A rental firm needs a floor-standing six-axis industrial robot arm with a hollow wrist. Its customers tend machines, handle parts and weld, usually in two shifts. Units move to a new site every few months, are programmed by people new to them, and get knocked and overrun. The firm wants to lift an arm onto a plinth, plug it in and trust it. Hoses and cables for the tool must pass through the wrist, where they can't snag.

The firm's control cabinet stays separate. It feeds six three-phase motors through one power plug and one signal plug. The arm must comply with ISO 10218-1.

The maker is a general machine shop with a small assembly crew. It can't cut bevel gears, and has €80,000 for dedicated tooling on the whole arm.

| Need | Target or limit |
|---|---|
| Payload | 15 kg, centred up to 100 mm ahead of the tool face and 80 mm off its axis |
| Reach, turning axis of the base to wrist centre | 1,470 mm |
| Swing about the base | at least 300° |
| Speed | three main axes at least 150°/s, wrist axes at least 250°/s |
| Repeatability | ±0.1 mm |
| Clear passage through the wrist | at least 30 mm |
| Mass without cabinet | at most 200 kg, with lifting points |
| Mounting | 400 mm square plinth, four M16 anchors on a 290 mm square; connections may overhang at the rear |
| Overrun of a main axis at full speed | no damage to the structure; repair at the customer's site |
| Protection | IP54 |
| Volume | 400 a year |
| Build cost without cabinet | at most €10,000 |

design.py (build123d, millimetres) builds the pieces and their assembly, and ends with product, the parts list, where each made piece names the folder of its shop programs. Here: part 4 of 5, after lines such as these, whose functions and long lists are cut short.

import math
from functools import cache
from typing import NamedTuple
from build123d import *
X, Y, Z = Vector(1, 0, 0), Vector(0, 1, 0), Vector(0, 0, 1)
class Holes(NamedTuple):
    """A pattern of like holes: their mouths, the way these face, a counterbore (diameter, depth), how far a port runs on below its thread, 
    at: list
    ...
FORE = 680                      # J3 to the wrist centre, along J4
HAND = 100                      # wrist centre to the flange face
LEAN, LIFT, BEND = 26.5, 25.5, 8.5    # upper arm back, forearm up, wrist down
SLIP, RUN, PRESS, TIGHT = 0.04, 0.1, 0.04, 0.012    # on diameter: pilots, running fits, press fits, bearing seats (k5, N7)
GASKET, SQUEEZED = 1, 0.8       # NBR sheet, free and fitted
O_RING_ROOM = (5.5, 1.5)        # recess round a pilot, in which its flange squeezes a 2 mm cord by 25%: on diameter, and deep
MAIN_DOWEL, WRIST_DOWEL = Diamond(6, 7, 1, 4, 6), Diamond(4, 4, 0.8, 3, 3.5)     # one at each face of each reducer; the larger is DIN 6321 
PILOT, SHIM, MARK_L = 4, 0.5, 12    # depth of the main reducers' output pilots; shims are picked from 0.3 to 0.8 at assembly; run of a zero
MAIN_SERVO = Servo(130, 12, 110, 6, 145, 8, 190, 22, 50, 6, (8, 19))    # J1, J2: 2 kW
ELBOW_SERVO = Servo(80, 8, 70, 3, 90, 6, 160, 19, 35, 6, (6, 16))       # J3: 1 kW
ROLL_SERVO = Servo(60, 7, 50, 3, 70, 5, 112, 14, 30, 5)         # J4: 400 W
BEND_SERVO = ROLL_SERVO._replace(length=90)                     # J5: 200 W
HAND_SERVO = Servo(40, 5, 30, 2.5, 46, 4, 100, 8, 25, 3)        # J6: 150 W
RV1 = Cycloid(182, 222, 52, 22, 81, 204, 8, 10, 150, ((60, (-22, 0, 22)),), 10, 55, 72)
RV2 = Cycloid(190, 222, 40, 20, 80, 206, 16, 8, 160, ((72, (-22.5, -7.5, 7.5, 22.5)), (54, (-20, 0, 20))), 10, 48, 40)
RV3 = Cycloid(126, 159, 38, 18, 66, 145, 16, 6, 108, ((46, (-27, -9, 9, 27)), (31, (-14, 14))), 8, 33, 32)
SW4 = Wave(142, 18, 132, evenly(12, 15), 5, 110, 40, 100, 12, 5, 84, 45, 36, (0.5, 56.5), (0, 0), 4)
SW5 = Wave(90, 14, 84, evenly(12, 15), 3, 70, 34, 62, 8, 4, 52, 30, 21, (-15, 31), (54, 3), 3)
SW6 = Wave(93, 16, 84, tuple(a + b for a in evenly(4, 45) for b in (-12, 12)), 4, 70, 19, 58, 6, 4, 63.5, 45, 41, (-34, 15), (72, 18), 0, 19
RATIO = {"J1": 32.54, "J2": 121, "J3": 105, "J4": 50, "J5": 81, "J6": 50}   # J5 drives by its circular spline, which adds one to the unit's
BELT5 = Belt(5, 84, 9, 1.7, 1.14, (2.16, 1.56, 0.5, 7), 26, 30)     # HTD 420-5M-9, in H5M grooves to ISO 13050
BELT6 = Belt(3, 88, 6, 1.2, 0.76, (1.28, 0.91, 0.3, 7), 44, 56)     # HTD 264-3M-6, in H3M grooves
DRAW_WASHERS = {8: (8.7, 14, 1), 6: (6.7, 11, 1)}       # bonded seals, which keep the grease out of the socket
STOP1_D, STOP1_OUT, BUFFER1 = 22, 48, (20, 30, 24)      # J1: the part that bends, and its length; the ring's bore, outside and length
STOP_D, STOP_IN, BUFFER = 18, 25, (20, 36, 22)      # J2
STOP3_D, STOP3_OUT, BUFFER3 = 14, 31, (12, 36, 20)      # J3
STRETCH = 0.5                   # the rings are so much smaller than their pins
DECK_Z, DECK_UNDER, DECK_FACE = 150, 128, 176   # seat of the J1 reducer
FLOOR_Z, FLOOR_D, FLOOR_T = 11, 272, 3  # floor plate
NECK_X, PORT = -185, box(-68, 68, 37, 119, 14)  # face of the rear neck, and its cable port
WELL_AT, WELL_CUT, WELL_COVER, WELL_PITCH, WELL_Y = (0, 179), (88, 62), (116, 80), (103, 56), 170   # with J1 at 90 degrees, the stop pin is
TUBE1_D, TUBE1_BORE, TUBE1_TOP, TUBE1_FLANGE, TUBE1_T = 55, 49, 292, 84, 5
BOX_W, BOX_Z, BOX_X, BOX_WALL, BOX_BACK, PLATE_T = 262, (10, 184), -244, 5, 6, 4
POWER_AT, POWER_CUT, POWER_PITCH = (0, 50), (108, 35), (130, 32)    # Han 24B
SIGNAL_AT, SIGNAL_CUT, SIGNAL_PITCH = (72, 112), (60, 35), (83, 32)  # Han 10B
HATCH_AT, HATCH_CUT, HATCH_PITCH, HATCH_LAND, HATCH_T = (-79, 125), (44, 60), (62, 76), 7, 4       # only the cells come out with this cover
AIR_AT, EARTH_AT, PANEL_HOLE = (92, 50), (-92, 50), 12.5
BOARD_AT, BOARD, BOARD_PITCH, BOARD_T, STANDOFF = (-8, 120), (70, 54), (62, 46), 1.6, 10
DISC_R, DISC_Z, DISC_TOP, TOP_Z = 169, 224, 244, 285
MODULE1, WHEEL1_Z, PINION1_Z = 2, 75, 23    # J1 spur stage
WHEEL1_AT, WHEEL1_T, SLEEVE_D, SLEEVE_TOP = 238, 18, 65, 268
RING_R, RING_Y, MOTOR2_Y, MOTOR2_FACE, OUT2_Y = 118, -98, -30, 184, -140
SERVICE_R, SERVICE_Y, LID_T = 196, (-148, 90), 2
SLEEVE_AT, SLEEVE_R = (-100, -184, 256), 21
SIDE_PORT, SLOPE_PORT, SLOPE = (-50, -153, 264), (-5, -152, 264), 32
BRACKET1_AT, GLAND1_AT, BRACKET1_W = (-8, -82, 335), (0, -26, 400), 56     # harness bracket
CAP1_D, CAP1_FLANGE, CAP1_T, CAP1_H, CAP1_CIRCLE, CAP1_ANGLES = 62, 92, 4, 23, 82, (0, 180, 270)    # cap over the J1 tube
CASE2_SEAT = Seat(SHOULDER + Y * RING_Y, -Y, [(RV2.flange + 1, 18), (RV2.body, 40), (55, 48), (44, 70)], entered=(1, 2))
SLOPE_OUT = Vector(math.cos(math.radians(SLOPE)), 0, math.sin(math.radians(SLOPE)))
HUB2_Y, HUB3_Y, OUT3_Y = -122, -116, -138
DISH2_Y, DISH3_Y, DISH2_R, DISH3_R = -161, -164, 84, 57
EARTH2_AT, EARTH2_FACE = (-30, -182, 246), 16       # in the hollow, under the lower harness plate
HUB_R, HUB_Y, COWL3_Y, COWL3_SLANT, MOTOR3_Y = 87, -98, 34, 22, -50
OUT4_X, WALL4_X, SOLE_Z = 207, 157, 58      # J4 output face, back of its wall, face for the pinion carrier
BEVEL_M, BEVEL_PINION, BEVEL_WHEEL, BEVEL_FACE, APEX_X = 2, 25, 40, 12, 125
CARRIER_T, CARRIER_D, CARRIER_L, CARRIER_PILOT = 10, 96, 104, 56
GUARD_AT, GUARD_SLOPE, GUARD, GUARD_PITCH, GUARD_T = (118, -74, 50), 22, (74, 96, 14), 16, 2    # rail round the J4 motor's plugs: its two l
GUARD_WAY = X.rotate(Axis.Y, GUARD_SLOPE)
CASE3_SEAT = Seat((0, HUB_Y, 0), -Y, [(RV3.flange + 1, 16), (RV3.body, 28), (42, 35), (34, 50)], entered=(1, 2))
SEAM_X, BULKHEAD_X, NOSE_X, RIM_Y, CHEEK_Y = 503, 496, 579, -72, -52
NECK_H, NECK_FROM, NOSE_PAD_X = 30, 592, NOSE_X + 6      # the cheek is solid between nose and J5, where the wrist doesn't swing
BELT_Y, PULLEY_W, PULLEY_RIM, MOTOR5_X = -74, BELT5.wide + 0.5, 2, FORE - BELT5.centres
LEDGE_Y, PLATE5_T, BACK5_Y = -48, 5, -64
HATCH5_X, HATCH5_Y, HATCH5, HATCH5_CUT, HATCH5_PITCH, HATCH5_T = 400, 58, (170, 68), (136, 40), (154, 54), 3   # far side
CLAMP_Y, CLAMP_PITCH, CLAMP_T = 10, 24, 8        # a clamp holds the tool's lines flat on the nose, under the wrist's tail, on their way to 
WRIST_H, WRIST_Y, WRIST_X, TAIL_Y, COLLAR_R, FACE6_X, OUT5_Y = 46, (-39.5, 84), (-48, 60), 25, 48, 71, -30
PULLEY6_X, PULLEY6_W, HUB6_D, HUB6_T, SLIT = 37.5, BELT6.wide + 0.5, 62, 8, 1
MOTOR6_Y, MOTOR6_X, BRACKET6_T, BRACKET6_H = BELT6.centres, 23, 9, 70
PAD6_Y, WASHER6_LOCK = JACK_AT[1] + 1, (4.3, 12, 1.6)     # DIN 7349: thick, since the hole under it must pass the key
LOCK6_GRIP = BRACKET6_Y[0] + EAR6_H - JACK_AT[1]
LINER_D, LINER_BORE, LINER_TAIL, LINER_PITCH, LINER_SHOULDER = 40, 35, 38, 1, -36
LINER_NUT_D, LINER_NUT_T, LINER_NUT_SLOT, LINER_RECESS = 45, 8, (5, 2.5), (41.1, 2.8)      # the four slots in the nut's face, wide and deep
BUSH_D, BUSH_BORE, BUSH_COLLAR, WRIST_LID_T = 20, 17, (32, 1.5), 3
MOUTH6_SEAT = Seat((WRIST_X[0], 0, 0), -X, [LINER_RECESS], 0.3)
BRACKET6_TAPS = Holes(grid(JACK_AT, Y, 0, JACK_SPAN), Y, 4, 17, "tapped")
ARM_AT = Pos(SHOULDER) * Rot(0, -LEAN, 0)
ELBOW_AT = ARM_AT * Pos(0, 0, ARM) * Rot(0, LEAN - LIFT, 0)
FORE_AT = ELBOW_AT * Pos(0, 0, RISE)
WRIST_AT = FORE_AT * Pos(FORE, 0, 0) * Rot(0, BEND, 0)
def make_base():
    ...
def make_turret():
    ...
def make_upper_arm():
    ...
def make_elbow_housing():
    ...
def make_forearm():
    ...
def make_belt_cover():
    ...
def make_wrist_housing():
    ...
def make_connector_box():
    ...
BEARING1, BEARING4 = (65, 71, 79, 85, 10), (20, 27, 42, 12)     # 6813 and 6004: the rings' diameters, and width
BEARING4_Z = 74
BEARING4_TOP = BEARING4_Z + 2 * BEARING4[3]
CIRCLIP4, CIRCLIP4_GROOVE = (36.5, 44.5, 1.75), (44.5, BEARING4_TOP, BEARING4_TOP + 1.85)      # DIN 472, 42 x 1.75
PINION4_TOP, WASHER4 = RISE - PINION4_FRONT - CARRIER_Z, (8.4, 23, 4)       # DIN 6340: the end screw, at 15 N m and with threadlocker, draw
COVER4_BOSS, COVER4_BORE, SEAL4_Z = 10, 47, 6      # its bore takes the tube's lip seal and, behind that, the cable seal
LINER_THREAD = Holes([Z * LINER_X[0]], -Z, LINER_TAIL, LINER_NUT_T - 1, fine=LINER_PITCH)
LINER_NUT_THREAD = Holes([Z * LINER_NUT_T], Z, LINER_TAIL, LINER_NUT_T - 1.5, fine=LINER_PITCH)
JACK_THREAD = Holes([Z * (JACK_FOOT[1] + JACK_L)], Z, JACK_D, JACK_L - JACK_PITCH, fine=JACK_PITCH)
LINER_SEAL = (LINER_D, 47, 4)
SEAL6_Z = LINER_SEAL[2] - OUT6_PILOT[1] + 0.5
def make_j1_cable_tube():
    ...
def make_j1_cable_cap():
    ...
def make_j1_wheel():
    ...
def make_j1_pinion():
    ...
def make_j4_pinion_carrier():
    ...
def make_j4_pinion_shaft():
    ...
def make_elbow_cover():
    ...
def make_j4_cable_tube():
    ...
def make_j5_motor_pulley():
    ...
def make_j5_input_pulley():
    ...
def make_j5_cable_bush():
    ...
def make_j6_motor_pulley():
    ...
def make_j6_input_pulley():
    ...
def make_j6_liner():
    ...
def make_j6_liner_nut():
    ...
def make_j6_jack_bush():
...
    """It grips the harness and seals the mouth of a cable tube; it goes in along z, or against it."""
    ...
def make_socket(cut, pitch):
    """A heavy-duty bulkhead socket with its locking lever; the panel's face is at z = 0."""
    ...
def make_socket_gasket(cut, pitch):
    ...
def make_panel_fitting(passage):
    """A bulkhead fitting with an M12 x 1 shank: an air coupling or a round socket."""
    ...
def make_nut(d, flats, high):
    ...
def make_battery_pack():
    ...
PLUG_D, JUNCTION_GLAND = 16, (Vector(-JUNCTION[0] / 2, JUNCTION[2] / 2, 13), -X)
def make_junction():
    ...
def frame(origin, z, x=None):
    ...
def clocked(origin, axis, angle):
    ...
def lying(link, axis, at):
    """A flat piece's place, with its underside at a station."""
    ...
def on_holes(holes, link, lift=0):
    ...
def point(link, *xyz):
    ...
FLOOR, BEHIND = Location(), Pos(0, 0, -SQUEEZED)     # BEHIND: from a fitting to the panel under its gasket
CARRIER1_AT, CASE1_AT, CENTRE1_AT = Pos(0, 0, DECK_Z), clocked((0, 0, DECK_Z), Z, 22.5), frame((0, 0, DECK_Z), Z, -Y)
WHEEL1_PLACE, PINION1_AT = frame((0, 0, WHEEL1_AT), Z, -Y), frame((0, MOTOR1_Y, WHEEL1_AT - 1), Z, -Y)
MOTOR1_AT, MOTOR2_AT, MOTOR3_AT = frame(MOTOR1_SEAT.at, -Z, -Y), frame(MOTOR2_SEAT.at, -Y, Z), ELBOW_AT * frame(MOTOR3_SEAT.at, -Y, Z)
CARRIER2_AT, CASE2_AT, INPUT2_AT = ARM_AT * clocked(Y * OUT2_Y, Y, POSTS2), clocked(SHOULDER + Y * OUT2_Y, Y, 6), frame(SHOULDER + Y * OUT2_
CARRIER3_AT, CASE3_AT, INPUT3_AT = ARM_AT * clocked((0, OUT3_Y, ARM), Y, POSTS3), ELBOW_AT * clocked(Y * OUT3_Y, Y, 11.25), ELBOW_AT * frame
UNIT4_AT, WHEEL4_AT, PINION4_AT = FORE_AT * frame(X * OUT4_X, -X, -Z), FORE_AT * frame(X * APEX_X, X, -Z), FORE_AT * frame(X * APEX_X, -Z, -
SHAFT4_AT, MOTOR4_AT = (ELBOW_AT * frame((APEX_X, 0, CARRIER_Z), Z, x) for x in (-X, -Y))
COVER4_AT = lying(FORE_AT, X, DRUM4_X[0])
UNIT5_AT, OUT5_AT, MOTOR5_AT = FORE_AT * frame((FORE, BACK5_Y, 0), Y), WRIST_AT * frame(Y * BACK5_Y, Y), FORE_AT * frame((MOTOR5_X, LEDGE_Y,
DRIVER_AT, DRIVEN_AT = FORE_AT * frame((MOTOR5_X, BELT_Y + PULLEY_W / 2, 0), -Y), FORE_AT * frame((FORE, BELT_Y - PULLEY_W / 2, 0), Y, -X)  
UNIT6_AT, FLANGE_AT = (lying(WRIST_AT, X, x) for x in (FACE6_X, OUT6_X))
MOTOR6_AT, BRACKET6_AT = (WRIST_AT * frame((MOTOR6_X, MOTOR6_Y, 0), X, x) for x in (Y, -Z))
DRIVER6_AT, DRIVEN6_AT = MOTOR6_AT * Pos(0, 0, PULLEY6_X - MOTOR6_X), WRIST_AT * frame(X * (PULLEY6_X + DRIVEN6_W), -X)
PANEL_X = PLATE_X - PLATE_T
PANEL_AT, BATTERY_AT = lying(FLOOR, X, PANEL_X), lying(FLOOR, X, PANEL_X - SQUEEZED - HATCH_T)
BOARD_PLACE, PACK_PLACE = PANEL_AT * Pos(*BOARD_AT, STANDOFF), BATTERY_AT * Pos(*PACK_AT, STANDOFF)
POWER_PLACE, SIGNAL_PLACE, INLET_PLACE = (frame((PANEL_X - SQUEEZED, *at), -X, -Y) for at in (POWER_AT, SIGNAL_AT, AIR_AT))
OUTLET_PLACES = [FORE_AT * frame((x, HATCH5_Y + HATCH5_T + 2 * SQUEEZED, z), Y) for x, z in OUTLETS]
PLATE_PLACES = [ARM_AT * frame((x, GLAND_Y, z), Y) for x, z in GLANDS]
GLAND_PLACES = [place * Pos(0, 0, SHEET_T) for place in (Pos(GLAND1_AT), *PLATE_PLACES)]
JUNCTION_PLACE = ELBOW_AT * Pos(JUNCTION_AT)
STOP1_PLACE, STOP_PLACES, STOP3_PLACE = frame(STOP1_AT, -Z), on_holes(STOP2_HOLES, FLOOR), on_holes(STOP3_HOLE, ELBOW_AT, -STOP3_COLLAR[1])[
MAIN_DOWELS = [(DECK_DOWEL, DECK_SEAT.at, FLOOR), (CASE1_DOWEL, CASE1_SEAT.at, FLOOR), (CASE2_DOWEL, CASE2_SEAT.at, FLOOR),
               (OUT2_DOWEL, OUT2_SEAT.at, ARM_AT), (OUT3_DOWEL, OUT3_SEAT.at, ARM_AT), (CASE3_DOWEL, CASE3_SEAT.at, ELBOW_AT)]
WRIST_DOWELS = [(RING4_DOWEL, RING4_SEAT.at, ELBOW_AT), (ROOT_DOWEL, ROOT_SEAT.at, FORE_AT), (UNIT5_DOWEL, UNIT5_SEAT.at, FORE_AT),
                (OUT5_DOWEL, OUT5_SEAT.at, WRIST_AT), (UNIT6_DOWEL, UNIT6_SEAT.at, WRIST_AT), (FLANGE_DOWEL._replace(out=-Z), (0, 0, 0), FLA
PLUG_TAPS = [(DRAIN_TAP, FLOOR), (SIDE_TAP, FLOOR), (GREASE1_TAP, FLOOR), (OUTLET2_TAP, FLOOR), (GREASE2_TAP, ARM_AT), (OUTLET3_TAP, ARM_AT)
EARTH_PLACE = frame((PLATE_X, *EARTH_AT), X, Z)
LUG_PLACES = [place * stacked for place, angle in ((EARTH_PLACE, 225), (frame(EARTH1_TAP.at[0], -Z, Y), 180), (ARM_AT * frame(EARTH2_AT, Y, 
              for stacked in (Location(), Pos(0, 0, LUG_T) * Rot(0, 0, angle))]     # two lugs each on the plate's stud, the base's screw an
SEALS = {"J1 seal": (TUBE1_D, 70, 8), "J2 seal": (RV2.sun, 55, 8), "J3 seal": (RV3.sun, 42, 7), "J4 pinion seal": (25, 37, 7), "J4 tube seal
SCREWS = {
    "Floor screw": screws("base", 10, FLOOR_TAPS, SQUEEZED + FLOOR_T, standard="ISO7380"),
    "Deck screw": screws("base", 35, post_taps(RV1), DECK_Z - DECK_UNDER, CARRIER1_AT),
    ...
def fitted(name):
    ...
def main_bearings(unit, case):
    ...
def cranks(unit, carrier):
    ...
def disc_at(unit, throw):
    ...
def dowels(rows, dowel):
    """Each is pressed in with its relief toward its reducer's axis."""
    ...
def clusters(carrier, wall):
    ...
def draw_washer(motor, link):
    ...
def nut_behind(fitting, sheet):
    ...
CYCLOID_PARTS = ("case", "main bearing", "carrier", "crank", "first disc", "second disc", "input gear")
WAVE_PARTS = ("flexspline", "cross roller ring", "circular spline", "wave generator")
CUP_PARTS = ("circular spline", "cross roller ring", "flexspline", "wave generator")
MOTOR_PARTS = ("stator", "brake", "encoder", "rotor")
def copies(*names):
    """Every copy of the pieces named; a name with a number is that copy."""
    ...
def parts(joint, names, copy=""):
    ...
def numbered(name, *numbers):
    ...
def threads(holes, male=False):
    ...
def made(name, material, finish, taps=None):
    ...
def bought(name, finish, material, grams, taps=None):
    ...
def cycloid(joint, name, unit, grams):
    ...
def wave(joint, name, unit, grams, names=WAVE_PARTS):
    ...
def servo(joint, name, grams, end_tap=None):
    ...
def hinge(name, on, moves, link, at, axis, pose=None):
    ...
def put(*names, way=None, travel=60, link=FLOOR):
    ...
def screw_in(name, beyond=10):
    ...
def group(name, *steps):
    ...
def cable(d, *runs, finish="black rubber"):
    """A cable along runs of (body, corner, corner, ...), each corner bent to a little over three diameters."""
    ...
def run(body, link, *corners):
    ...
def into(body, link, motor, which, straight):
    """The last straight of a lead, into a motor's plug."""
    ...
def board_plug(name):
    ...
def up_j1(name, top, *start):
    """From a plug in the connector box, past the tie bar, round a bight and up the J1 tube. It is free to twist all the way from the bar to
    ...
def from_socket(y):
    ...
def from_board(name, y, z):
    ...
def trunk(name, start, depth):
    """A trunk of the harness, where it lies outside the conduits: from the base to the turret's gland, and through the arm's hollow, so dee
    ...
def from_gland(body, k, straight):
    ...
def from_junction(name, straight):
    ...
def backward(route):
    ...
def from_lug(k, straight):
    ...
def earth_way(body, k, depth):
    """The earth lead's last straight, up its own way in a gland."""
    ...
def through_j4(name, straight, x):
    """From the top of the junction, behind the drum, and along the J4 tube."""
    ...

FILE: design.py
def to_j6(which, side, *way_in):
    """Under the J5 motor and the belt, up the ramp, through the J5 bush and over the liner."""
    x, z, (at, _) = MOTOR5_X + 2 + 4 * side, -2.4 * side, lead(HAND_SERVO, which)
    foot, roof = BACK5_Y - RAMP_T - 2.7, BACK5_Y - RAMP_H - RAMP_T - 5
    return cable(4.5, *through_j4(f"J6 {which}", *way_in),
                 run("forearm", FORE_AT, (460, -20 + 3 * side, -38), (x, -20 + 3 * side, -38), (x, -62, -38), (MOTOR5_X + 30, -62, z - 12), (NECK_FROM - 6, foot, z),
                     (FORE + RAMP_LOW - 1, foot, z), (FORE + RAMP_TOP + 3, roof, z), (FORE + 2, roof, z), (FORE + 2, roof + 16, z)),
                 run("wrist", WRIST_AT, (-z, -27, -3.5), (-z, -13.5, at.Y), (-z, MOTOR6_Y + at.X, at.Y)), run("wrist", MOTOR6_AT, at))


SOCKET_X, EARTH_LANE = PANEL_X - SQUEEZED + 24, LANES["earth"][1]
STRAIGHT2, LOOP2 = (140, 132), [(-127, 346, 494), (-240, -19, 672)]     # the conduit at J2: its straights out of both glands, and its slack
STRAIGHT3, LOOP3 = (102, 78), [(-230, 29, -132)]     # and at J3
PACK_LOOP, PACK_LOOP_Z = [(11, -16), (11, -37), (-26, -37), (-26, 34), (51, 34)], 34     # the cells' lead has a loop, so that their cover can be laid down beside the box
CABLES = [
    cable(13, *up_j1("J1 power", 340, *from_socket(10)), into("turret", MOTOR1_AT, MAIN_SERVO, "power", 52)),
    cable(6, *up_j1("J1 encoder", 325, *from_board("J4", -32, 92)), ("turret", (-76, -4, 385)), into("turret", MOTOR1_AT, MAIN_SERVO, "encoder", 76)),
    cable(13, *up_j1("J2 power", 330, *from_socket(34)), ("turret", (48, 12, 375), (48, 16, 518)), into("turret", MOTOR2_AT, MAIN_SERVO, "power", 47)),
    cable(6, *up_j1("J2 encoder", 320, *from_board("J3", -10, 108)), ("turret", (36, -6, 345), (36, -6, 430), (34, 28, 494)), into("turret", MOTOR2_AT, MAIN_SERVO, "encoder", 23)),
    *trunk("power", from_socket(-30), 46),
    *trunk("encoder", from_board("J5", -32, 80), 38),
    *trunk("air", [(SOCKET_X - 12, *AIR_AT), (SOCKET_X + 7, *AIR_AT), (SOCKET_X + 14, 50, 76)], 32),
    *trunk("tool", [(SOCKET_X, 52, 104), (SOCKET_X + 9, 52, 104), (NECK_X - 4, 40, 84)], 26),
    cable(CONDUIT_D, from_gland("turret", 0, STRAIGHT2[0]), ("turret", *LOOP2[:1]), ("upper arm", *LOOP2[1:]), backward(from_gland("upper arm", 1, STRAIGHT2[1]))),
    cable(CONDUIT_D, from_gland("upper arm", 2, STRAIGHT3[0]), run("elbow", ELBOW_AT, *LOOP3), run("elbow", JUNCTION_PLACE, *(JUNCTION_GLAND[0] + JUNCTION_GLAND[1] * s for s in (STRAIGHT3[1], GLAND_GRIP)))),
    cable(8, ("base", (SOCKET_X, *SIGNAL_AT), (NECK_X - 12, *SIGNAL_AT), board_plug("J2") + X * 36, board_plug("J2"))),
    cable(3, run("base", PACK_PLACE, (11, -16, 16.7), *((*p, PACK_LOOP_Z) for p in PACK_LOOP)), ("base", board_plug("J1") + X * 20, board_plug("J1"))),
    cable(4, ("base", *from_lug(0, 14), (SOCKET_X + 14, -70, 83), (SOCKET_X + 30, -48, POWER_AT[1]), *from_socket(-48)), finish="green rubber"),
    cable(4, ("base", *from_lug(1, 14), (SOCKET_X + 10, -50, 24), (NECK_X - 14, -36, 42), (-130, -36, 42), (-90, 110, 108), *from_lug(2, 50)[::-1]), finish="green rubber"),
    cable(4, ("base", *from_lug(3, 29), (-60, -50, 36), (*EARTH_LANE, 36), (*EARTH_LANE, DECK_UNDER + 8)), ("turret", (*EARTH_LANE, TUBE1_TOP), (*EARTH_LANE, TOP_Z + CAP1_H + 16)),
          earth_way("turret", 0, -26), finish="green rubber"),
    cable(4, ("upper arm", *from_lug(4, 22)), run("upper arm", ARM_AT, (-70, EARTH2_AT[1] + 3, 205), (-70, EARTH2_AT[1] + 3, 260.5)), earth_way("upper arm", 1, -43), finish="green rubber"),
    cable(4, ("upper arm", *from_lug(5, 27)), run("upper arm", ARM_AT, (16, -163, 405.5)), earth_way("upper arm", 2, -27), finish="green rubber"),
    cable(7, from_junction("J3 power", 60), into("elbow", MOTOR3_AT, ELBOW_SERVO, "power", 46)),
    cable(5, from_junction("J3 encoder", 70), into("elbow", MOTOR3_AT, ELBOW_SERVO, "encoder", 56)),
    cable(6, from_junction("J4 power", 36), run("elbow", ELBOW_AT, (163, 60, 10)), into("elbow", MOTOR4_AT, ROLL_SERVO, "power", 29)),
    cable(5, from_junction("J4 encoder", 66), run("elbow", ELBOW_AT, (163, 54, -20)), into("elbow", MOTOR4_AT, ROLL_SERVO, "encoder", 24)),
    cable(6, *through_j4("J5 power", 44, 28), run("forearm", FORE_AT, (460, -22, 35.5)), into("forearm", MOTOR5_AT, BEND_SERVO, "power", 26)),
    cable(5, *through_j4("J5 encoder", 70, 38), run("forearm", FORE_AT, (460, 2, 35.5)), into("forearm", MOTOR5_AT, BEND_SERVO, "encoder", 22)),
    cable(6, *through_j4("air", 66, 44), run("forearm", OUTLET_PLACES[0], (0, 0, -44), (0, 0, -12))),
    cable(5, *through_j4("tool", 30, 46), run("forearm", OUTLET_PLACES[1], (0, 0, -44), (0, 0, -12))),
    to_j6("power", 1, 40, 38),
    to_j6("encoder", -1, 50, 30),
]


if __name__ == "__main__":
    assembly = Compound(children=[
        FLOOR * make_base(),  # Base-1
        Pos(0, 0, FLOOR_Z - GASKET) * make_floor_gasket(),  # Floor gasket-1
        Pos(0, 0, FLOOR_Z - SQUEEZED - FLOOR_T) * make_floor_plate(),  # Floor plate-1
        Pos(0, 0, DECK_UNDER) * make_j1_cable_tube(),  # J1 cable tube-1
        *dowels(MAIN_DOWELS, MAIN_DOWEL),  # Main dowel
        *dowels(WRIST_DOWELS, WRIST_DOWEL),  # Wrist dowel
        Pos(0, 0, DECK_UNDER + O_RING_ROOM[1] / 2) * make_o_ring(TUBE1_D),  # J1 tube O-ring-1
        *fitted("Floor screw"),  # Floor screw
        *fitted("Deck screw"),  # Deck screw
        *fitted("J1 tube screw"),  # J1 tube screw
        lying(FLOOR, Y, WELL_Y + LID_T) * make_well_cover(),  # Well cover-1
        *fitted("Well cover screw"),  # Well cover screw
        lying(FLOOR, X, NECK_X - GASKET) * make_neck_gasket(),  # Neck gasket-1
        FLOOR * make_connector_box(),  # Connector box-1
        lying(FLOOR, X, BOX_X - GASKET) * make_box_gasket(),  # Box gasket-1
        PANEL_AT * make_connector_plate(),  # Connector plate-1
        POWER_PLACE * make_socket(POWER_CUT, POWER_PITCH),  # Power socket-1
        SIGNAL_PLACE * make_socket(SIGNAL_CUT, SIGNAL_PITCH),  # Signal socket-1
        POWER_PLACE * BEHIND * make_socket_gasket(POWER_CUT, POWER_PITCH),  # Power socket gasket-1
        SIGNAL_PLACE * BEHIND * make_socket_gasket(SIGNAL_CUT, SIGNAL_PITCH),  # Signal socket gasket-1
        INLET_PLACE * make_panel_fitting(4),  # Air coupling-1
        *[place * BEHIND * make_ring(12, 17, GASKET) for place in (INLET_PLACE, *OUTLET_PLACES)],  # Sealing washer
        nut_behind(INLET_PLACE, PLATE_T),  # Panel nut-1
        lying(FLOOR, X, PANEL_X - GASKET) * make_battery_gasket(),  # Battery gasket-1
        BATTERY_AT * make_battery_cover(),  # Battery cover-1
        *[place * make_standoff() for place in on_holes(BOARD_HOLES, PANEL_AT, -PLATE_T) + on_holes(PACK_HOLES, BATTERY_AT, -HATCH_T)],  # Standoff
        BOARD_PLACE * make_battery_board(),  # Battery board-1
        PACK_PLACE * make_battery_pack(),  # Battery pack-1
        *fitted("Box screw"),  # Box screw
        lying(FLOOR, X, NECK_X - BOX_BACK - SHEET_T) * make_tie_bar(),  # Tie bar-1
        *fitted("Tie bar screw"),  # Tie bar screw
        *fitted("Connector plate screw"),  # Connector plate screw
        *fitted("Power socket screw"),  # Power socket screw
        *fitted("Signal socket screw"),  # Signal socket screw
        EARTH_PLACE * Pos(0, 0, -PLATE_T) * make_earth_stud(),  # Earth stud-1
        *[place * make_earth_lug() for place in LUG_PLACES],  # Earth lug
        EARTH_PLACE * Pos(0, 0, 2 * LUG_T) * make_ring(*WASHER6),  # Earth washer-1
        EARTH_PLACE * Pos(0, 0, 2 * LUG_T + WASHER6[2]) * make_nut(6, *NUT6),  # Earth nut-1
        *fitted("Base earth screw"),  # Base earth screw
        *fitted("Battery cover screw"),  # Battery cover screw
        *fitted("Board screw"),  # Board screw
        *fitted("Battery screw"),  # Battery screw
        CASE1_AT * make_case(RV1),  # J1 case-1
        *main_bearings(RV1, CASE1_AT),  # J1 main bearing
        CARRIER1_AT * make_carrier(RV1),  # J1 carrier-1
        *cranks(RV1, CARRIER1_AT),  # J1 crank
        CARRIER1_AT * disc_at(RV1, 1) * make_disc(RV1, 1),  # J1 first disc-1
        CARRIER1_AT * disc_at(RV1, -1) * make_disc(RV1, -1),  # J1 second disc-1
        CENTRE1_AT * make_input_gear(RV1),  # J1 input gear-1
        CASE1_AT * Pos(0, 0, seal_z(RV1)) * make_o_ring(RV1.body - 3),  # J1 O-ring-1
        WHEEL1_PLACE * make_j1_wheel(),  # J1 wheel-1
        Pos(0, 0, SLEEVE_TOP - BEARING1[4]) * make_ring(*BEARING1[:2], BEARING1[4]),  # J1 bearing inner ring-1
        Pos(0, 0, SLEEVE_TOP - BEARING1[4]) * make_ring(BEARING1[1] + RUN, *BEARING1[3:]),  # J1 bearing outer ring-1
        Pos(0, 0, TOP_Z - 8) * make_seal(*SEALS["J1 seal"]),  # J1 seal-1
        FLOOR * make_turret(),  # Turret-1
        MOTOR1_AT * make_stator(MAIN_SERVO),  # Main stator-1
        MOTOR1_AT * make_brake(MAIN_SERVO),  # Main brake-1
        MOTOR1_AT * make_encoder(MAIN_SERVO),  # Main encoder-1
        MOTOR1_AT * make_rotor(MAIN_SERVO),  # Main rotor-1
        MOTOR1_AT * Pos(0, 0, O_RING_ROOM[1] / 2) * make_o_ring(MAIN_SERVO.pilot),  # J1 motor O-ring-1
        PINION1_AT * make_j1_pinion(),  # J1 pinion-1
        Pos(0, 0, TOP_Z) * make_turret_lid(),  # Turret lid-1
        Pos(GLAND1_AT) * make_harness_bracket(),  # Harness bracket-1
        Pos(0, 0, TOP_Z) * make_j1_cable_cap(),  # J1 cable cap-1
        Pos(0, 0, TOP_Z + CAP1_H) * make_cable_seal(TUBE1_BORE, 12, LANES, -1),  # J1 cable seal-1
        *[place * make_gland() for place in GLAND_PLACES],  # Gland
        *[place * Pos(0, 0, -SHEET_T - GLAND_NUT[1]) * make_nut(GLAND_THREAD.d, *GLAND_NUT) for place in GLAND_PLACES],  # Gland nut
        *[place * make_blanking_plug() for place in (frame(SLEEVE_AT, -Y), frame(SLOPE_PORT, SLOPE_OUT))],  # Blanking plug
        STOP1_PLACE * make_j1_stop_pin(),  # J1 stop pin-1
        STOP1_PLACE * Pos(0, 0, STOP1_OUT - BUFFER1[2]) * make_ring(BUFFER1[0] - STRETCH, *BUFFER1[1:]),  # J1 buffer-1
        *[place * make_stop_pin() for place in STOP_PLACES],  # Stop pin
        *[place * make_ring(BUFFER[0] - STRETCH, *BUFFER[1:]) for place in STOP_PLACES],  # Buffer
        *[place * make_screw_plug() for taps in PLUG_TAPS for place in on_holes(*taps)],  # Screw plug
        *fitted("J1 case screw"),  # J1 case screw
        *fitted("J1 stop screw"),  # J1 stop screw
        *fitted("J1 wheel screw"),  # J1 wheel screw
        *fitted("J1 pinion screw"),  # J1 pinion screw
        *fitted("J1 motor screw"),  # J1 motor screw
        *fitted("Turret lid screw"),  # Turret lid screw
        *fitted("Harness bracket screw"),  # Harness bracket screw
        *fitted("J1 cap screw"),  # J1 cap screw
        CASE2_AT * make_case(RV2),  # J2 case-1
        *main_bearings(RV2, CASE2_AT),  # J2 main bearing
        CARRIER2_AT * make_carrier(RV2),  # J2 carrier-1
        *cranks(RV2, CARRIER2_AT),  # J2 crank
        CARRIER2_AT * disc_at(RV2, 1) * make_disc(RV2, 1),  # J2 first disc-1
        CARRIER2_AT * disc_at(RV2, -1) * make_disc(RV2, -1),  # J2 second disc-1
        INPUT2_AT * make_input_gear(RV2, MAIN_SERVO, MOTOR2_Y - OUT2_Y),  # J2 input gear-1
        CASE2_AT * Pos(0, 0, seal_z(RV2)) * make_o_ring(RV2.body - 3),  # J2 O-ring-1
        frame(CASE2_SEAT.at + Y * CASE2_SEAT.steps[1][1], Y) * make_seal(*SEALS["J2 seal"]),  # J2 seal-1
        MOTOR2_AT * make_stator(MAIN_SERVO),  # Main stator-2
        MOTOR2_AT * make_brake(MAIN_SERVO),  # Main brake-2
        MOTOR2_AT * make_encoder(MAIN_SERVO),  # Main encoder-2
        MOTOR2_AT * make_rotor(MAIN_SERVO),  # Main rotor-2
        draw_washer(MAIN_SERVO, MOTOR2_AT),  # J2 bonded seal-1
        *fitted("J2 draw bolt"),  # J2 draw bolt
        ARM_AT * make_upper_arm(),  # Upper arm-1
        *[place * make_harness_plate() for place in PLATE_PLACES],  # Harness plate
        *[place * make_j2_washer_plate() for place in clusters(CARRIER2_AT, OUT2_Y - DISH2_Y)],  # J2 washer plate
        *[place * make_j3_washer_plate() for place in clusters(CARRIER3_AT, OUT3_Y - DISH3_Y)],  # J3 washer plate
        *fitted("J2 case screw"),  # J2 case screw
        *fitted("J2 motor screw"),  # J2 motor screw
        *fitted("J2 output screw"),  # J2 output screw
        *fitted("Harness plate screw"),  # Harness plate screw
        *fitted("Arm earth screw"),  # Arm earth screw
        CASE3_AT * make_case(RV3),  # J3 case-1
        *main_bearings(RV3, CASE3_AT),  # J3 main bearing
        CARRIER3_AT * make_carrier(RV3),  # J3 carrier-1
        *cranks(RV3, CARRIER3_AT),  # J3 crank
        CARRIER3_AT * disc_at(RV3, 1) * make_disc(RV3, 1),  # J3 first disc-1
        CARRIER3_AT * disc_at(RV3, -1) * make_disc(RV3, -1),  # J3 second disc-1
        INPUT3_AT * make_input_gear(RV3, ELBOW_SERVO, MOTOR3_Y - OUT3_Y),  # J3 input gear-1
        CASE3_AT * Pos(0, 0, seal_z(RV3)) * make_o_ring(RV3.body - 3),  # J3 O-ring-1
        ELBOW_AT * frame(Y * (HUB_Y + CASE3_SEAT.steps[1][1]), Y) * make_seal(*SEALS["J3 seal"]),  # J3 seal-1
        MOTOR3_AT * make_stator(ELBOW_SERVO),  # J3 stator-1
        MOTOR3_AT * make_brake(ELBOW_SERVO),  # J3 brake-1
        MOTOR3_AT * make_encoder(ELBOW_SERVO),  # J3 encoder-1
        MOTOR3_AT * make_rotor(ELBOW_SERVO),  # J3 rotor-1
        draw_washer(ELBOW_SERVO, MOTOR3_AT),  # J3 bonded seal-1
        *fitted("J3 draw bolt"),  # J3 draw bolt
        ELBOW_AT * make_elbow_housing(),  # Elbow housing-1
        STOP3_PLACE * make_j3_stop_pin(),  # J3 stop pin-1
        STOP3_PLACE * Pos(0, 0, STOP3_OUT - BUFFER3[2]) * make_ring(BUFFER3[0] - STRETCH, *BUFFER3[1:]),  # J3 buffer-1
        JUNCTION_PLACE * make_junction(),  # Harness junction-1
        ELBOW_AT * frame(GUARD_AT, -Y, GUARD_WAY) * make_plug_guard(),  # Plug guard-1
        *fitted("J3 output screw"),  # J3 output screw
        *fitted("J3 case screw"),  # J3 case screw
        *fitted("J3 motor screw"),  # J3 motor screw
        *fitted("Plug guard screw"),  # Plug guard screw
        *fitted("Junction screw"),  # Junction screw
        UNIT4_AT * make_wave_flange(SW4),  # J4 flexspline-1
        UNIT4_AT * make_cross_roller(SW4),  # J4 cross roller ring-1
        UNIT4_AT * make_wave_ring(SW4),  # J4 circular spline-1
        UNIT4_AT * make_wave_generator(SW4),  # J4 wave generator-1
        WHEEL4_AT * make_bevel_gear(BEVEL_WHEEL),  # J4 bevel wheel-1
        PINION4_AT * make_bevel_gear(BEVEL_PINION),  # J4 bevel pinion-1
        WHEEL4_AT * Pos(0, 0, WHEEL4_LIP) * make_ring(SW4.bore, SW4.shaft - RUN, SHIM),  # J4 wheel shim-1
        SHAFT4_AT * make_key(),  # J4 pinion key-1
        SHAFT4_AT * Pos(0, 0, PINION4_TOP) * make_ring(*WASHER4),  # J4 pinion washer-1
        SHAFT4_AT * Pos(0, 0, BEARING4_TOP) * make_circlip(*CIRCLIP4),  # J4 circlip-1
        SHAFT4_AT * Pos(0, 0, CARRIER_T) * make_j4_carrier_shim(),  # J4 carrier shim-1
        SHAFT4_AT * make_j4_pinion_carrier(),  # J4 pinion carrier-1
        SHAFT4_AT * make_j4_pinion_shaft(),  # J4 pinion shaft-1
        *[SHAFT4_AT * Pos(0, 0, BEARING4_Z + k * BEARING4[3]) * make_ring(*BEARING4[:2], BEARING4[3]) for k in (0, 1)],  # J4 bearing inner ring
        *[SHAFT4_AT * Pos(0, 0, BEARING4_Z + k * BEARING4[3]) * make_ring(*BEARING4[1:]) for k in (0, 1)],  # J4 bearing outer ring
        SHAFT4_AT * frame(Z * (BEARING4_Z - 2), -Z) * make_seal(*SEALS["J4 pinion seal"]),  # J4 pinion seal-1
        MOTOR4_AT * make_stator(ROLL_SERVO),  # J4 stator-1
        MOTOR4_AT * make_brake(ROLL_SERVO),  # J4 brake-1
        MOTOR4_AT * make_encoder(ROLL_SERVO),  # J4 encoder-1
        SHAFT4_AT * make_rotor(ROLL_SERVO),  # J4 rotor-1
        COVER4_AT * make_elbow_cover(),  # Elbow cover-1
        COVER4_AT * frame(Z * SEAL4_Z, -Z) * make_seal(*SEALS["J4 tube seal"]),  # J4 tube seal-1
        COVER4_AT * Pos(0, 0, -COVER4_BOSS) * make_cable_seal(COVER4_BORE, 7, LANES4),  # J4 cable seal-1
        lying(FORE_AT, X, OUT4_X) * make_j4_cable_tube(),  # J4 cable tube-1
        *fitted("J4 ring screw"),  # J4 ring screw
        *fitted("Elbow cover screw"),  # Elbow cover screw
        *fitted("J4 carrier screw"),  # J4 carrier screw
        *fitted("J4 motor screw"),  # J4 motor screw
        *fitted("J4 pinion screw"),  # J4 pinion screw
        *fitted("J4 wheel screw"),  # J4 wheel screw
        *fitted("J4 output screw"),  # J4 output screw
        FORE_AT * make_forearm(),  # Forearm-1
        lying(FORE_AT, Y, HATCH5_Y + GASKET) * make_forearm_gasket(),  # Forearm gasket-1
        lying(FORE_AT, Y, HATCH5_Y + SQUEEZED + HATCH5_T) * make_forearm_cover(),  # Forearm cover-1
        OUTLET_PLACES[0] * make_panel_fitting(4),  # Air coupling-2
        OUTLET_PLACES[1] * make_panel_fitting(9),  # Tool socket-1
        *[nut_behind(place, HATCH5_T) for place in OUTLET_PLACES],  # Panel nut
        UNIT5_AT * make_wave_flange(SW5),  # J5 flexspline-1
        UNIT5_AT * make_cross_roller(SW5),  # J5 cross roller ring-1
        OUT5_AT * make_wave_ring(SW5),  # J5 circular spline-1
        UNIT5_AT * Rot(0, 0, 180) * make_wave_generator(SW5),  # J5 wave generator-1
        MOTOR5_AT * make_stator(BEND_SERVO),  # J5 stator-1
        MOTOR5_AT * make_brake(BEND_SERVO),  # J5 brake-1
        MOTOR5_AT * make_encoder(BEND_SERVO),  # J5 encoder-1
        MOTOR5_AT * make_rotor(BEND_SERVO),  # J5 rotor-1
        MOTOR5_AT * make_j5_motor_plate(),  # J5 motor plate-1
        DRIVER_AT * make_j5_motor_pulley(),  # J5 motor pulley-1
        DRIVEN_AT * make_j5_input_pulley(),  # J5 input pulley-1
        FORE_AT * frame((FORE, BELT_Y, 0), -Y) * make_belt(BELT5),  # J5 belt-1
        FORE_AT * frame((FORE, BACK5_Y, 0), -Y) * make_j5_lead_ramp(),  # J5 lead ramp-1
        FORE_AT * frame((NOSE_PAD_X, CLAMP_Y, 0), X) * make_hose_clamp(),  # Hose clamp-1
        lying(FORE_AT, Y, RIM_Y) * make_belt_gasket(),  # Belt gasket-1
        FORE_AT * make_belt_cover(),  # Belt cover-1
        *fitted("J5 unit screw"),  # J5 unit screw
        *fitted("J5 motor screw"),  # J5 motor screw
        *fitted("J5 plate screw"),  # J5 plate screw
        *fitted("J5 motor pulley screw"),  # J5 motor pulley screw
        *fitted("J5 input pulley screw"),  # J5 input pulley screw
        *fitted("Lead ramp screw"),  # Lead ramp screw
        *fitted("Hose clamp screw"),  # Hose clamp screw
        *fitted("Belt cover screw"),  # Belt cover screw
        *fitted("Wrist cap screw"),  # Wrist cap screw
        *fitted("Forearm cover screw"),  # Forearm cover screw
        WRIST_AT * make_wrist_housing(),  # Wrist housing-1
        WRIST_AT * frame(Y * OUT5_Y, Y) * make_j5_cable_bush(),  # J5 cable bush-1
        UNIT6_AT * make_wave_flange(SW6),  # J6 circular spline-1
        UNIT6_AT * make_cross_roller(SW6),  # J6 cross roller ring-1
        UNIT6_AT * make_wave_ring(SW6),  # J6 flexspline-1
        UNIT6_AT * make_wave_generator(SW6),  # J6 wave generator-1
        MOTOR6_AT * make_stator(HAND_SERVO),  # J6 stator-1
        MOTOR6_AT * make_brake(HAND_SERVO),  # J6 brake-1
        MOTOR6_AT * make_encoder(HAND_SERVO),  # J6 encoder-1
        MOTOR6_AT * make_rotor(HAND_SERVO),  # J6 rotor-1
        BRACKET6_AT * make_j6_motor_bracket(),  # J6 motor bracket-1
        *[place * make_j6_jack_bush() for place in on_holes(BRACKET6_TAPS, WRIST_AT)],  # J6 jack bush
        *[place * make_ring(*WASHER6_LOCK) for place in on_holes(BRACKET6_TAPS, WRIST_AT, LOCK6_GRIP)],  # J6 bracket washer
        DRIVER6_AT * make_j6_motor_pulley(),  # J6 motor pulley-1
        DRIVEN6_AT * make_j6_input_pulley(),  # J6 input pulley-1
        WRIST_AT * frame(X * (PULLEY6_X + PULLEY6_W / 2), X, -Y) * make_belt(BELT6),  # J6 belt-1
        lying(WRIST_AT, X, 0) * make_j6_liner(),  # J6 liner-1
        lying(WRIST_AT, X, WRIST_X[0] + LINER_RECESS[1] / 2) * make_o_ring(LINER_TAIL),  # J6 liner O-ring-1
        WRIST_AT * clocked(MOUTH6_SEAT.at, -X, 45) * make_j6_liner_nut(),  # J6 liner nut-1

        FLANGE_AT * frame(Z * SEAL6_Z, -Z) * make_seal(*LINER_SEAL),  # J6 liner seal-1
        UNIT6_AT * make_wrist_ring(),  # Wrist ring-1
        FLANGE_AT * make_tool_flange(),  # Tool flange-1
        lying(WRIST_AT, Y, WRIST_Y[1] + GASKET) * make_wrist_gasket(),  # Wrist gasket-1
        lying(WRIST_AT, Y, WRIST_Y[1] + SQUEEZED + WRIST_LID_T) * make_wrist_cover(),  # Wrist cover-1
        *fitted("J5 output screw"),  # J5 output screw
        *fitted("Wrist ring screw"),  # Wrist ring screw
        *fitted("J6 motor screw"),  # J6 motor screw
        *fitted("J6 bracket screw"),  # J6 bracket screw
        *fitted("Wrist cover screw"),  # Wrist cover screw
        *fitted("J6 motor pulley screw"),  # J6 motor pulley screw
        *fitted("J6 clamp screw"),  # J6 clamp screw
        *fitted("Flange screw"),  # Flange screw
    ])

    # The aluminium castings come from the foundry heat-treated to T6, for which the shop has no step
    IRON, CAST, BAR, SHEET, WHITE, DARK = "ductile iron", "aluminium A356", "aluminium 6061-T6", "steel DC01", "white paint", "blackened steel"
    NBR = "rubber NBR", "black rubber"
    BODIES = {
        "base": ["Base", *parts("J1", CYCLOID_PARTS[2:6])],
        "turret": ["Turret", "J1 case", "J1 main bearing", "J1 O-ring", "J1 bearing outer ring", "J1 seal", "J1 cable cap", "J1 cable seal", "Turret lid", "Harness bracket", "Gland-1", "Gland nut-1", "Blanking plug",
                   "J1 stop pin", "J1 buffer", "Stop pin", "Buffer", *numbered("Screw plug", 2, 3, 4), *numbered("Main dowel", 2, 3), "J1 motor O-ring",
                   *parts("Main", MOTOR_PARTS[:3], "-1"), *parts("Main", MOTOR_PARTS[:3], "-2"), "J2 case", "J2 main bearing", "J2 O-ring", "J2 seal"],
        "upper arm": ["Upper arm", "Harness plate", *numbered("Gland", 2, 3), *numbered("Gland nut", 2, 3), *numbered("Screw plug", 5, 6), *numbered("Main dowel", 4, 5), *numbered("Earth lug", 5, 6), "J2 washer plate", "J3 washer plate",
                      *parts("J2", CYCLOID_PARTS[2:6]), *parts("J3", CYCLOID_PARTS[2:6])],
        "elbow": ["Elbow housing", "J3 case", "J3 main bearing", "J3 O-ring", "J3 seal", *parts("J3", MOTOR_PARTS[:3]), "Harness junction", "Plug guard", "J3 stop pin", "J3 buffer", *numbered("Screw plug", 7, 8, 9), "Main dowel-6", "Wrist dowel-1",
                  "J4 circular spline", "Elbow cover", "J4 tube seal", "J4 cable seal", "J4 pinion carrier", "J4 carrier shim", "J4 pinion seal", *numbered("J4 bearing outer ring", 1, 2), "J4 circlip", *parts("J4", MOTOR_PARTS[:3])],
        "forearm": ["Forearm", "J4 cable tube", *parts("J4", WAVE_PARTS[:2]), *parts("J5", WAVE_PARTS[:2] + MOTOR_PARTS[:3]), *numbered("Wrist dowel", 2, 3), "J5 motor plate", "J5 belt", "J5 lead ramp", "Belt gasket", "Belt cover",
                    "Forearm gasket", "Forearm cover", "Air coupling-2", "Tool socket", *numbered("Sealing washer", 2, 3), *numbered("Panel nut", 2, 3), "Hose clamp"],
        "wrist": ["Wrist housing", "J5 circular spline", "J5 cable bush", *parts("J6", CUP_PARTS[:2] + MOTOR_PARTS[:3]), *numbered("Wrist dowel", 4, 5), "J6 motor bracket", "J6 jack bush", "J6 bracket washer", "J6 belt",
                  "J6 liner", "J6 liner O-ring", "J6 liner nut", "Wrist ring", "Wrist gasket", "Wrist cover"],
        "flange": ["Tool flange", "J6 flexspline", "J6 liner seal", "Wrist dowel-6"],
        "J1 centre gear": ["J1 input gear", "J1 wheel", "J1 bearing inner ring"],
        "J1 rotor": ["Main rotor-1", "J1 pinion"],
        "J2 rotor": ["Main rotor-2", "J2 input gear", "J2 bonded seal"],
        "J3 rotor": ["J3 rotor", "J3 input gear", "J3 bonded seal"],
        "J4 input": ["J4 wave generator", "J4 bevel wheel", "J4 wheel shim"],
        "J4 rotor": ["J4 rotor", "J4 pinion shaft", "J4 bevel pinion", "J4 pinion key", "J4 pinion washer", *numbered("J4 bearing inner ring", 1, 2)],
        "J5 input": ["J5 wave generator", "J5 input pulley"],
        "J5 rotor": ["J5 rotor", "J5 motor pulley"],
        "J6 input": ["J6 wave generator", "J6 input pulley"],
        "J6 rotor": ["J6 rotor", "J6 motor pulley"],
    }

    product = {
        "name": "Six-axis industrial robot, 15 kg, hollow wrist",
        "yearly": 400,
        "pieces": {
            **made("Base", IRON, WHITE), **made("Turret", IRON, WHITE), **made("Upper arm", CAST, WHITE), **made("Elbow housing", CAST, WHITE), **made("Forearm", CAST, WHITE),
            **made("Belt cover", CAST, WHITE), **made("Wrist housing", CAST, WHITE), **made("Connector box", CAST, WHITE),
            **made("J1 cable tube", "steel C45", DARK), **made("J1 wheel", "case-hardening steel 16MnCr5", "steel"), **made("J1 pinion", "case-hardening steel 16MnCr5", "steel"),
            **made("J4 pinion carrier", BAR, "black anodised aluminium"), **made("J4 pinion shaft", "steel C45", "steel"), **made("Elbow cover", BAR, WHITE), **made("J4 cable tube", "steel C45", DARK),
            **made("J5 motor pulley", BAR, "aluminium"), **made("J5 input pulley", BAR, "aluminium"), **made("J5 cable bush", "acetal (POM)", "black plastic"),
            **made("J6 motor pulley", BAR, "aluminium"), **made("J6 input pulley", BAR, "aluminium"),
            **made("J6 motor bracket", BAR, "aluminium", threads(JACK_TAPS)), **made("J6 jack bush", "free-cutting steel 11SMnPb30", DARK, threads(JACK_THREAD, male=True)),
            **made("J6 liner", "steel C45", DARK, threads(LINER_THREAD, male=True)), **made("J6 liner nut", "steel C45", DARK, threads(LINER_NUT_THREAD)),
            **made("Wrist ring", "steel C45", DARK), **made("Tool flange", "steel C45", DARK), **made("J1 cable cap", BAR, "black anodised aluminium"),
            **made("J1 stop pin", "structural steel S355", "zinc steel"), **made("Stop pin", "structural steel S355", "zinc steel"), **made("J3 stop pin", "structural steel S355", "zinc steel"),
            **made("J2 washer plate", "structural steel S355", "zinc steel"), **made("J3 washer plate", "structural steel S355", "zinc steel"),
            **made("J4 carrier shim", "stainless steel 304", "steel"),
            **made("Tie bar", SHEET, "zinc steel"), **made("Plug guard", SHEET, WHITE), **made("J5 lead ramp", SHEET, "zinc steel"),
            **made("Floor plate", SHEET, "zinc steel"), **made("Connector plate", "mild steel S235", WHITE), **made("Battery cover", "mild steel S235", WHITE), **made("Well cover", SHEET, WHITE), **made("Turret lid", SHEET, WHITE), **made("Harness plate", SHEET, WHITE),
            **made("Harness bracket", SHEET, WHITE), **made("J5 motor plate", "mild steel S235", "zinc steel"), **made("Forearm cover", "aluminium 5052-H32", WHITE), **made("Wrist cover", "aluminium 5052-H32", WHITE),
            **made("Floor gasket", *NBR), **made("Neck gasket", *NBR), **made("Box gasket", *NBR), **made("Battery gasket", *NBR), **made("Forearm gasket", *NBR), **made("Belt gasket", *NBR), **made("Wrist gasket", *NBR),
            **made("Battery board", "FR4", "green"),
            **cycloid("J1", "hollow cycloidal reducer, size 50C, 32.54:1, 490 Nm", RV1, (6100, 360, 4400, 190, 950, 950, 910)),
            **cycloid("J2", "cycloidal reducer, size 80E, 121:1, 784 Nm", RV2, (4600, 320, 5200, 280, 1320, 1320, 520)),
            **cycloid("J3", "cycloidal reducer, size 42N, 105:1, 412 Nm", RV3, (2250, 180, 2200, 90, 500, 500, 220)),
            **wave("J4", "hollow strain wave reducer, size 32, 50:1", SW4, (850, 520, 1120, 610)),
            **wave("J5", "hollow strain wave reducer, size 20, 80:1", SW5, (430, 180, 520, 260)),
            **wave("J6", "large-bore strain wave reducer, size 25, 50:1", SW6, (380, 210, 250, 230), CUP_PARTS),
            **servo("Main", "2 kW, 6.4 Nm, to 4500 rpm", (4300, 1500, 400, 2200), shaft_tap(MAIN_SERVO)), **servo("J3", "1 kW, 3.2 Nm, to 5000 rpm", (1800, 600, 200, 800), shaft_tap(ELBOW_SERVO)),
            **servo("J4", "400 W, 1.27 Nm, to 6500 rpm", (850, 330, 100, 320)), **servo("J5", "200 W, 0.64 Nm, to 6500 rpm", (620, 330, 100, 250)), **servo("J6", "150 W, 0.48 Nm, to 6500 rpm", (360, 160, 60, 120)),
            # A gear cutter supplies the bevel pair with finished bores, since the shop has no bevel generator
            "J4 bevel wheel": bought("Zerol bevel gear, module 2, 40 teeth, hardened and ground", "steel", "steel", 330, threads(WHEEL4_TAP)),
            "J4 bevel pinion": bought("Zerol bevel gear, module 2, 25 teeth, hardened and ground", "steel", "steel", 160),
            "J4 wheel shim": bought("shim ring DIN 988, 36 x 45 x 0.5", "steel", "steel", 2), "J4 pinion key": bought("parallel key DIN 6885 A 6 x 6 x 18", "steel", "steel", 5),
            "J4 pinion washer": bought("thick hardened washer DIN 6340 M8", DARK, "steel", 11), "J4 circlip": {**bought("circlip DIN 472, 42 x 1.75", DARK, "spring steel", 6), "flexible": True},
            "Main dowel": bought("diamond locating pin DIN 6321 C {0.head} x {0.high}, hardened and ground, head g6, shank {0.shank} n6".format(MAIN_DOWEL), "steel", "steel", 1.5),
            "Wrist dowel": bought("diamond locating pin, head {0.head} g6 x {0.high}, shank {0.shank} n6 x {0.long}, hardened and ground".format(WRIST_DOWEL), "steel", "steel", 0.5),
            "J5 belt": bought("timing belt HTD 420-5M-9", "black rubber", "rubber", 16), "J6 belt": bought("timing belt HTD 264-3M-6", "black rubber", "rubber", 4),
            "J1 bearing inner ring": bought("ball bearing 6813, 65 x 85 x 10", "steel", "steel", 45), "J1 bearing outer ring": bought("ball bearing 6813, 65 x 85 x 10", "steel", "steel", 85),
            "J4 bearing inner ring": {"bought": "BEARING 6004"}, "J4 bearing outer ring": {"bought": "BEARING 6004"},
            **{name: bought("radial shaft seal {} x {} x {}".format(*size), "black rubber", "rubber FKM", round(size[1] * size[2] / 25)) for name, size in SEALS.items()},
            **{f"J{j} O-ring": {"bought": f"ORING {unit.body - 3}x2"} for j, unit in ((1, RV1), (2, RV2), (3, RV3))},
            "J1 tube O-ring": {"bought": f"ORING {TUBE1_D}x2"}, "J1 motor O-ring": {"bought": f"ORING {MAIN_SERVO.pilot}x2"}, "J6 liner O-ring": {"bought": f"ORING {LINER_TAIL}x2"},
            "J6 bracket washer": bought("thick washer DIN 7349 M4, {} x {} x {}".format(*WASHER6_LOCK), "zinc steel", "steel", 1.2),
            "Screw plug": bought("taper plug DIN 906 M12 x 1.5", "zinc steel", "steel", 7, threads(Holes([Vector()], Z, 12, 10, fine=1.5), male=True)),
            **{f"J{j} bonded seal": bought("bonded sealing washer {} x {} x {}".format(*DRAW_WASHERS[motor.end_tap[0]]), "zinc steel", "steel", 0.5) for j, motor in ((2, MAIN_SERVO), (3, ELBOW_SERVO))},
            "Blanking plug": bought("blanking plug for a 25 mm hole", "black rubber", "rubber", 3),
            **{name: bought("polyurethane buffer ring, 90 Shore A, {} x {} x {}".format(d - STRETCH, *size), "white plastic", "TPU", grams) for name, (d, *size), grams in (("J1 buffer", BUFFER1, 12), ("Buffer", BUFFER, 19), ("J3 buffer", BUFFER3, 22))},
            "Earth stud": {"bought": f"STUD M6x{STUD_L}"}, "Earth washer": {"bought": "ISO7089 M6"}, "Earth nut": {"bought": "ISO4032 M6"},
            "Earth lug": bought("crimp ring terminal M6, 4 mm2", "tin", "copper", 2),
            "Gland": bought("metal conduit fitting M32 x 1.5 with an earthing ferrule and a five-way sealing insert", "nickel", "brass", 130, threads(GLAND_THREAD, male=True)),
            "Gland nut": bought("lock nut M32 x 1.5", "nickel", "brass", 13, threads(GLAND_THREAD._replace(at=[Z * GLAND_NUT[1]], depth=GLAND_NUT[1]))),
            "Hose clamp": bought("twin line clamp for 6 mm", "black plastic", "PA6", 2),
            "J1 cable seal": bought("split multi-cable seal for a 49 mm bore, nine ways", "black rubber", "rubber", 24),
            "J4 cable seal": bought("split multi-cable seal for a 47 mm bore, six ways", "black rubber", "rubber", 19),
            "Power socket": bought("heavy-duty bulkhead socket 24B, 46 poles and earth, 500 V 16 A", "grey paint", "aluminium", 330),
            "Signal socket": bought("heavy-duty bulkhead socket 10B, 42 poles, 50 V 10 A", "grey paint", "aluminium", 210),
            "Air coupling": bought("bulkhead push-in coupling for 6 mm hose, 10 bar", "nickel", "brass", 26, threads(Holes([Vector()], Z, 12, 12, fine=1), male=True)),
            "Tool socket": bought("M12 panel socket, 8 poles, 30 V 2 A", "nickel", "brass", 22, threads(Holes([Vector()], Z, 12, 12, fine=1), male=True)),
            "Power socket gasket": bought("flange gasket for a 24B bulkhead housing", "black rubber", "rubber NBR", 3),
            "Signal socket gasket": bought("flange gasket for a 10B bulkhead housing", "black rubber", "rubber NBR", 2),
            "Sealing washer": bought("flat sealing washer 12 x 17 x 1", "black rubber", "rubber NBR", 0.2),
            "Panel nut": {"bought": "ISO4035 M12x1"},
            "Standoff": bought(f"blind self-clinching standoff M3 x {STANDOFF}", "zinc steel", "steel", 0.6, threads(STANDOFF_TAP)),
            "Battery pack": bought("encoder battery pack, two ER14505 primary cells in a holder, 3.6 V", "black plastic", "ABS", 48),
            # The harness maker supplies the junction as part of the harness
            "Harness junction": bought("sealed distribution box with a conduit fitting and ten keyed motor, encoder, tool and air plugs, 250 V 16 A", "grey plastic", "PA6", 380),
            **{name: {"bought": f"{row.standard} M{row.d}x{row.length}", "finish": WHITE if name in ("Belt cover screw", "Wrist cap screw") else DARK if name.split()[1] == "case" or row.body == "flange" or "ring" in name else "zinc steel"} for name, row in SCREWS.items()},
        },
        "bodies": {body: copies(*names, *(name for name, row in SCREWS.items() if row.body == body)) for body, names in BODIES.items()},
        # Screws are class 12.9 at the reducers; where their heads or threads bear in aluminium they get the torque of class 8.8. All go in with sealing thread-locker.
        # Reducer faces, the J1 cap, the elbow cover and the pinion carrier are bedded in liquid sealant, stud and standoffs are clinched in with sealant, and glue is an anaerobic retaining compound
        "joins": [
            *([seal + "-1", seat + "-1", "press"] for seal, seat in zip(SEALS, ("Turret", "Turret", "Elbow housing", "J4 pinion carrier", "Elbow cover", "Tool flange"))),
            *([standoff, sheet, "press"] for standoff, sheet in zip(copies("Standoff"), ["Connector plate-1"] * 4 + ["Battery cover-1"] * 2)), ["Earth stud-1", "Connector plate-1", "press"],
            *([stopper, "Turret-1", "press"] for stopper in copies("Blanking plug")),
            ["J1 cable seal-1", "J1 cable cap-1", "press"], ["J4 cable seal-1", "Elbow cover-1", "press"],
            *([f"Main dowel-{k}", link + "-1", "press"] for k, link in enumerate(("Base", "Turret", "Turret", "Upper arm", "Upper arm", "Elbow housing"), 1)),
            *([f"Wrist dowel-{k}", link + "-1", "press"] for k, link in enumerate(("Elbow housing", "Forearm", "Forearm", "Wrist housing", "Wrist housing", "Tool flange"), 1)),
            ["J1 buffer-1", "J1 stop pin-1", "press"], ["J3 stop pin-1", "Elbow housing-1", "press"], ["J3 buffer-1", "J3 stop pin-1", "press"],
            *([f"Stop pin-{k}", other, "press"] for k in (1, 2) for other in ("Turret-1", f"Buffer-{k}")),
            ["J1 bearing outer ring-1", "Turret-1", "glue"], ["J1 bearing inner ring-1", "J1 input gear-1", "press"],
            *([f"J4 bearing {ring} ring-{k}", seat, "press"] for k in (1, 2) for ring, seat in (("outer", "J4 pinion carrier-1"), ("inner", "J4 pinion shaft-1"))),
            ["J4 circlip-1", "J4 pinion carrier-1", "snap"], ["J6 input pulley-1", "J6 wave generator-1", "clamp"],
            ["J4 cable tube-1", "Forearm-1", "glue"], ["J5 cable bush-1", "Wrist housing-1", "press"],
        ],
        # The ranges are the controller's. Buffers stand 1 to 2 degrees beyond both ends of J1, J2 and J3; the wrist's three axes are limited by the controller alone.
        "joints": [
            hinge("J1", "base", "turret", FLOOR, Z * DECK_Z, Z, 0),
            hinge("J2", "turret", "upper arm", ARM_AT, Y * OUT2_Y, -Y, LEAN),
            hinge("J3", "upper arm", "elbow", ELBOW_AT, Y * OUT3_Y, -Y, LIFT - LEAN),
            hinge("J4", "elbow", "forearm", FORE_AT, X * OUT4_X, X, 0),
            hinge("J5", "forearm", "wrist", WRIST_AT, Y * OUT5_Y, -Y, -BEND),
            hinge("J6", "wrist", "flange", FLANGE_AT, Vector(), Z, 0),
            hinge("J1 centre gear", "turret", "J1 centre gear", WHEEL1_PLACE, Vector(), Z),
            hinge("J1 rotor", "turret", "J1 rotor", MOTOR1_AT, Vector(), -Z),
            hinge("J2 rotor", "turret", "J2 rotor", MOTOR2_AT, Vector(), Z),
            hinge("J3 rotor", "elbow", "J3 rotor", MOTOR3_AT, Vector(), Z),
            hinge("J4 input", "elbow", "J4 input", UNIT4_AT, Vector(), -Z),
            hinge("J4 rotor", "elbow", "J4 rotor", SHAFT4_AT, Vector(), Z),
            hinge("J5 input", "forearm", "J5 input", DRIVEN_AT, Vector(), -Z),
            hinge("J5 rotor", "forearm", "J5 rotor", DRIVER_AT, Vector(), Z),
            hinge("J6 input", "wrist", "J6 input", UNIT6_AT, Vector(), Z),
            hinge("J6 rotor", "wrist", "J6 rotor", MOTOR6_AT, Vector(), Z),
        ],
        "couples": [
            {"follows": "J1 centre gear", "drive": "J1", "ratio": -RATIO["J1"], "between": ["J1 input gear-1", "J1 carrier-1"], "unit": True},
            {"follows": "J1 rotor", "drive": "J1 centre gear", "ratio": -WHEEL1_Z / PINION1_Z, "between": ["J1 pinion-1", "J1 wheel-1"]},
            {"follows": "J2 rotor", "drive": "J2", "ratio": RATIO["J2"], "between": ["J2 input gear-1", "J2 carrier-1"], "unit": True},
            {"follows": "J3 rotor", "drive": "J3", "ratio": -RATIO["J3"], "between": ["J3 input gear-1", "J3 carrier-1"], "unit": True},
            {"follows": "J4 input", "drive": "J4", "ratio": -RATIO["J4"], "between": ["J4 wave generator-1", "J4 flexspline-1"], "unit": True},
            {"follows": "J4 rotor", "drive": "J4 input", "ratio": BEVEL_WHEEL / BEVEL_PINION, "between": ["J4 bevel pinion-1", "J4 bevel wheel-1"]},
            {"follows": "J5 input", "drive": "J5", "ratio": RATIO["J5"], "between": ["J5 wave generator-1", "J5 circular spline-1"], "unit": True},
            {"follows": "J5 rotor", "drive": "J5 input", "between": ["J5 motor pulley-1", "J5 input pulley-1"], "belt": "J5 belt-1"},
            {"follows": "J6 input", "drive": "J6", "ratio": -RATIO["J6"], "between": ["J6 wave generator-1", "J6 flexspline-1"], "unit": True},
            {"follows": "J6 rotor", "drive": "J6 input", "between": ["J6 motor pulley-1", "J6 input pulley-1"], "belt": "J6 belt-1"},
        ],
        # Motor torque x ratio x efficiency, and no more than the reducer's own rating.
        "drives": [
            {"joint": "J1", "by": ["Main stator-1", "Main rotor-1"], "rated": 490, "peak": 1225, "speed": 175, "brake": True},
            {"joint": "J2", "by": ["Main stator-2", "Main rotor-2"], "rated": 655, "peak": 1950, "speed": 175, "brake": True},
            {"joint": "J3", "by": ["J3 stator-1", "J3 rotor-1"], "rated": 284, "peak": 850, "speed": 185, "brake": True},
            {"joint": "J4", "by": ["J4 stator-1", "J4 rotor-1"], "rated": 71, "peak": 213, "speed": 330, "brake": True},
            {"joint": "J5", "by": ["J5 stator-1", "J5 rotor-1"], "rated": 43, "peak": 96, "speed": 360, "brake": True},
            {"joint": "J6", "by": ["J6 stator-1", "J6 rotor-1"], "rated": 21, "peak": 64, "speed": 600, "brake": True},
        ],
        "carries": [{"on": ["Tool flange-1"], "newtons": 150}],
        "tools": [{"on": "Tool flange-1", "at": point(WRIST_AT, X * HAND), "payload_kg": 15}],
        # Electrics. The cabinet holds the six servo stages, the 24 V supply and the two-channel stop circuit, which takes the torque off and lets the brakes fall.
        # Motor rail: three-phase 200 V from each stage, through the power socket. J1 and J2, 2 kW, 11 A (33 A peak), each on two pins a phase and by its own screened 13 mm lead, 4 x 2.5 mm2 and a brake pair;
        #   J3 5 A (15 A), J4 2.8 A (8.4 A), J5 1.6 A (4.8 A) and J6 1.4 A (4.2 A) by the 13 mm trunk, 13 cores and four brake pairs, to the junction, then by a lead each, four cores and a brake pair.
        # Brake rail: 24 V, 3 A in all, from the cabinet's six brake outputs, on those pairs.
        # Encoder rail: 5 V, 0.6 A, and six serial pairs, through the signal socket to the battery board; from there a screened 6 mm lead each to J1 and J2,
        #   and the screened 9 mm trunk to the junction, then a lead each to J3 to J6. Each screen has a pin on the board, which is bonded to the frame by its screws.
        # Backup rail: 3.6 V, 0.3 mA, from the battery pack through the board's fuse and diode to all six encoders.
        # Tool: 24 V, 2 A and six signals by a 6 mm cable of their own, from the signal socket to the forearm's socket; air at 8 bar by the 6 mm hose.
        # Earth: 4 mm2, from the power socket to the plate's stud, to the base's earth screw, up J1 and through the J2 conduit to the upper arm's earth screw, and on through the J3 conduit to the junction.
        #   The brass glands bond both conduits to their steel plates, whose seats are masked bare, as are the pads under them. The other links are earthed through their motors' leads.
        # In the J1 tube and the J5 bush the lines are loose ETFE cores in a greased sleeve, which take the twist. Across J2 and J3 the four trunks and the earth lead lie in a spring-steel spiral conduit, which a gland holds at each end.
        # The cabinet's breakers and the stages' current limits protect every rail. The harness is drawn without its ties and inline plugs, and each conduit as one line
        "cables": CABLES,
        "order": [
            put("Base"), put("Main dowel-1", way=Z),
            group("J1 centre gear", put("J1 input gear"), put("J1 wheel", way=Z), screw_in("J1 wheel screw"), put("J1 bearing inner ring", "J1 bearing outer ring", way=Z)),
            group("J1 reducer", put(*parts("J1", CYCLOID_PARTS[:-1])), put("J1 O-ring", way=Z), put("@J1 centre gear", way=Z, travel=80)),
            group("turret", put("Turret"), put("Main dowel-2", "J1 stop pin", way=-Z), screw_in("J1 stop screw"), put("J1 buffer", way=-Z), put("J1 seal", way=Z),
                  put("@J1 reducer", way=-Z, travel=80), screw_in("J1 case screw")),
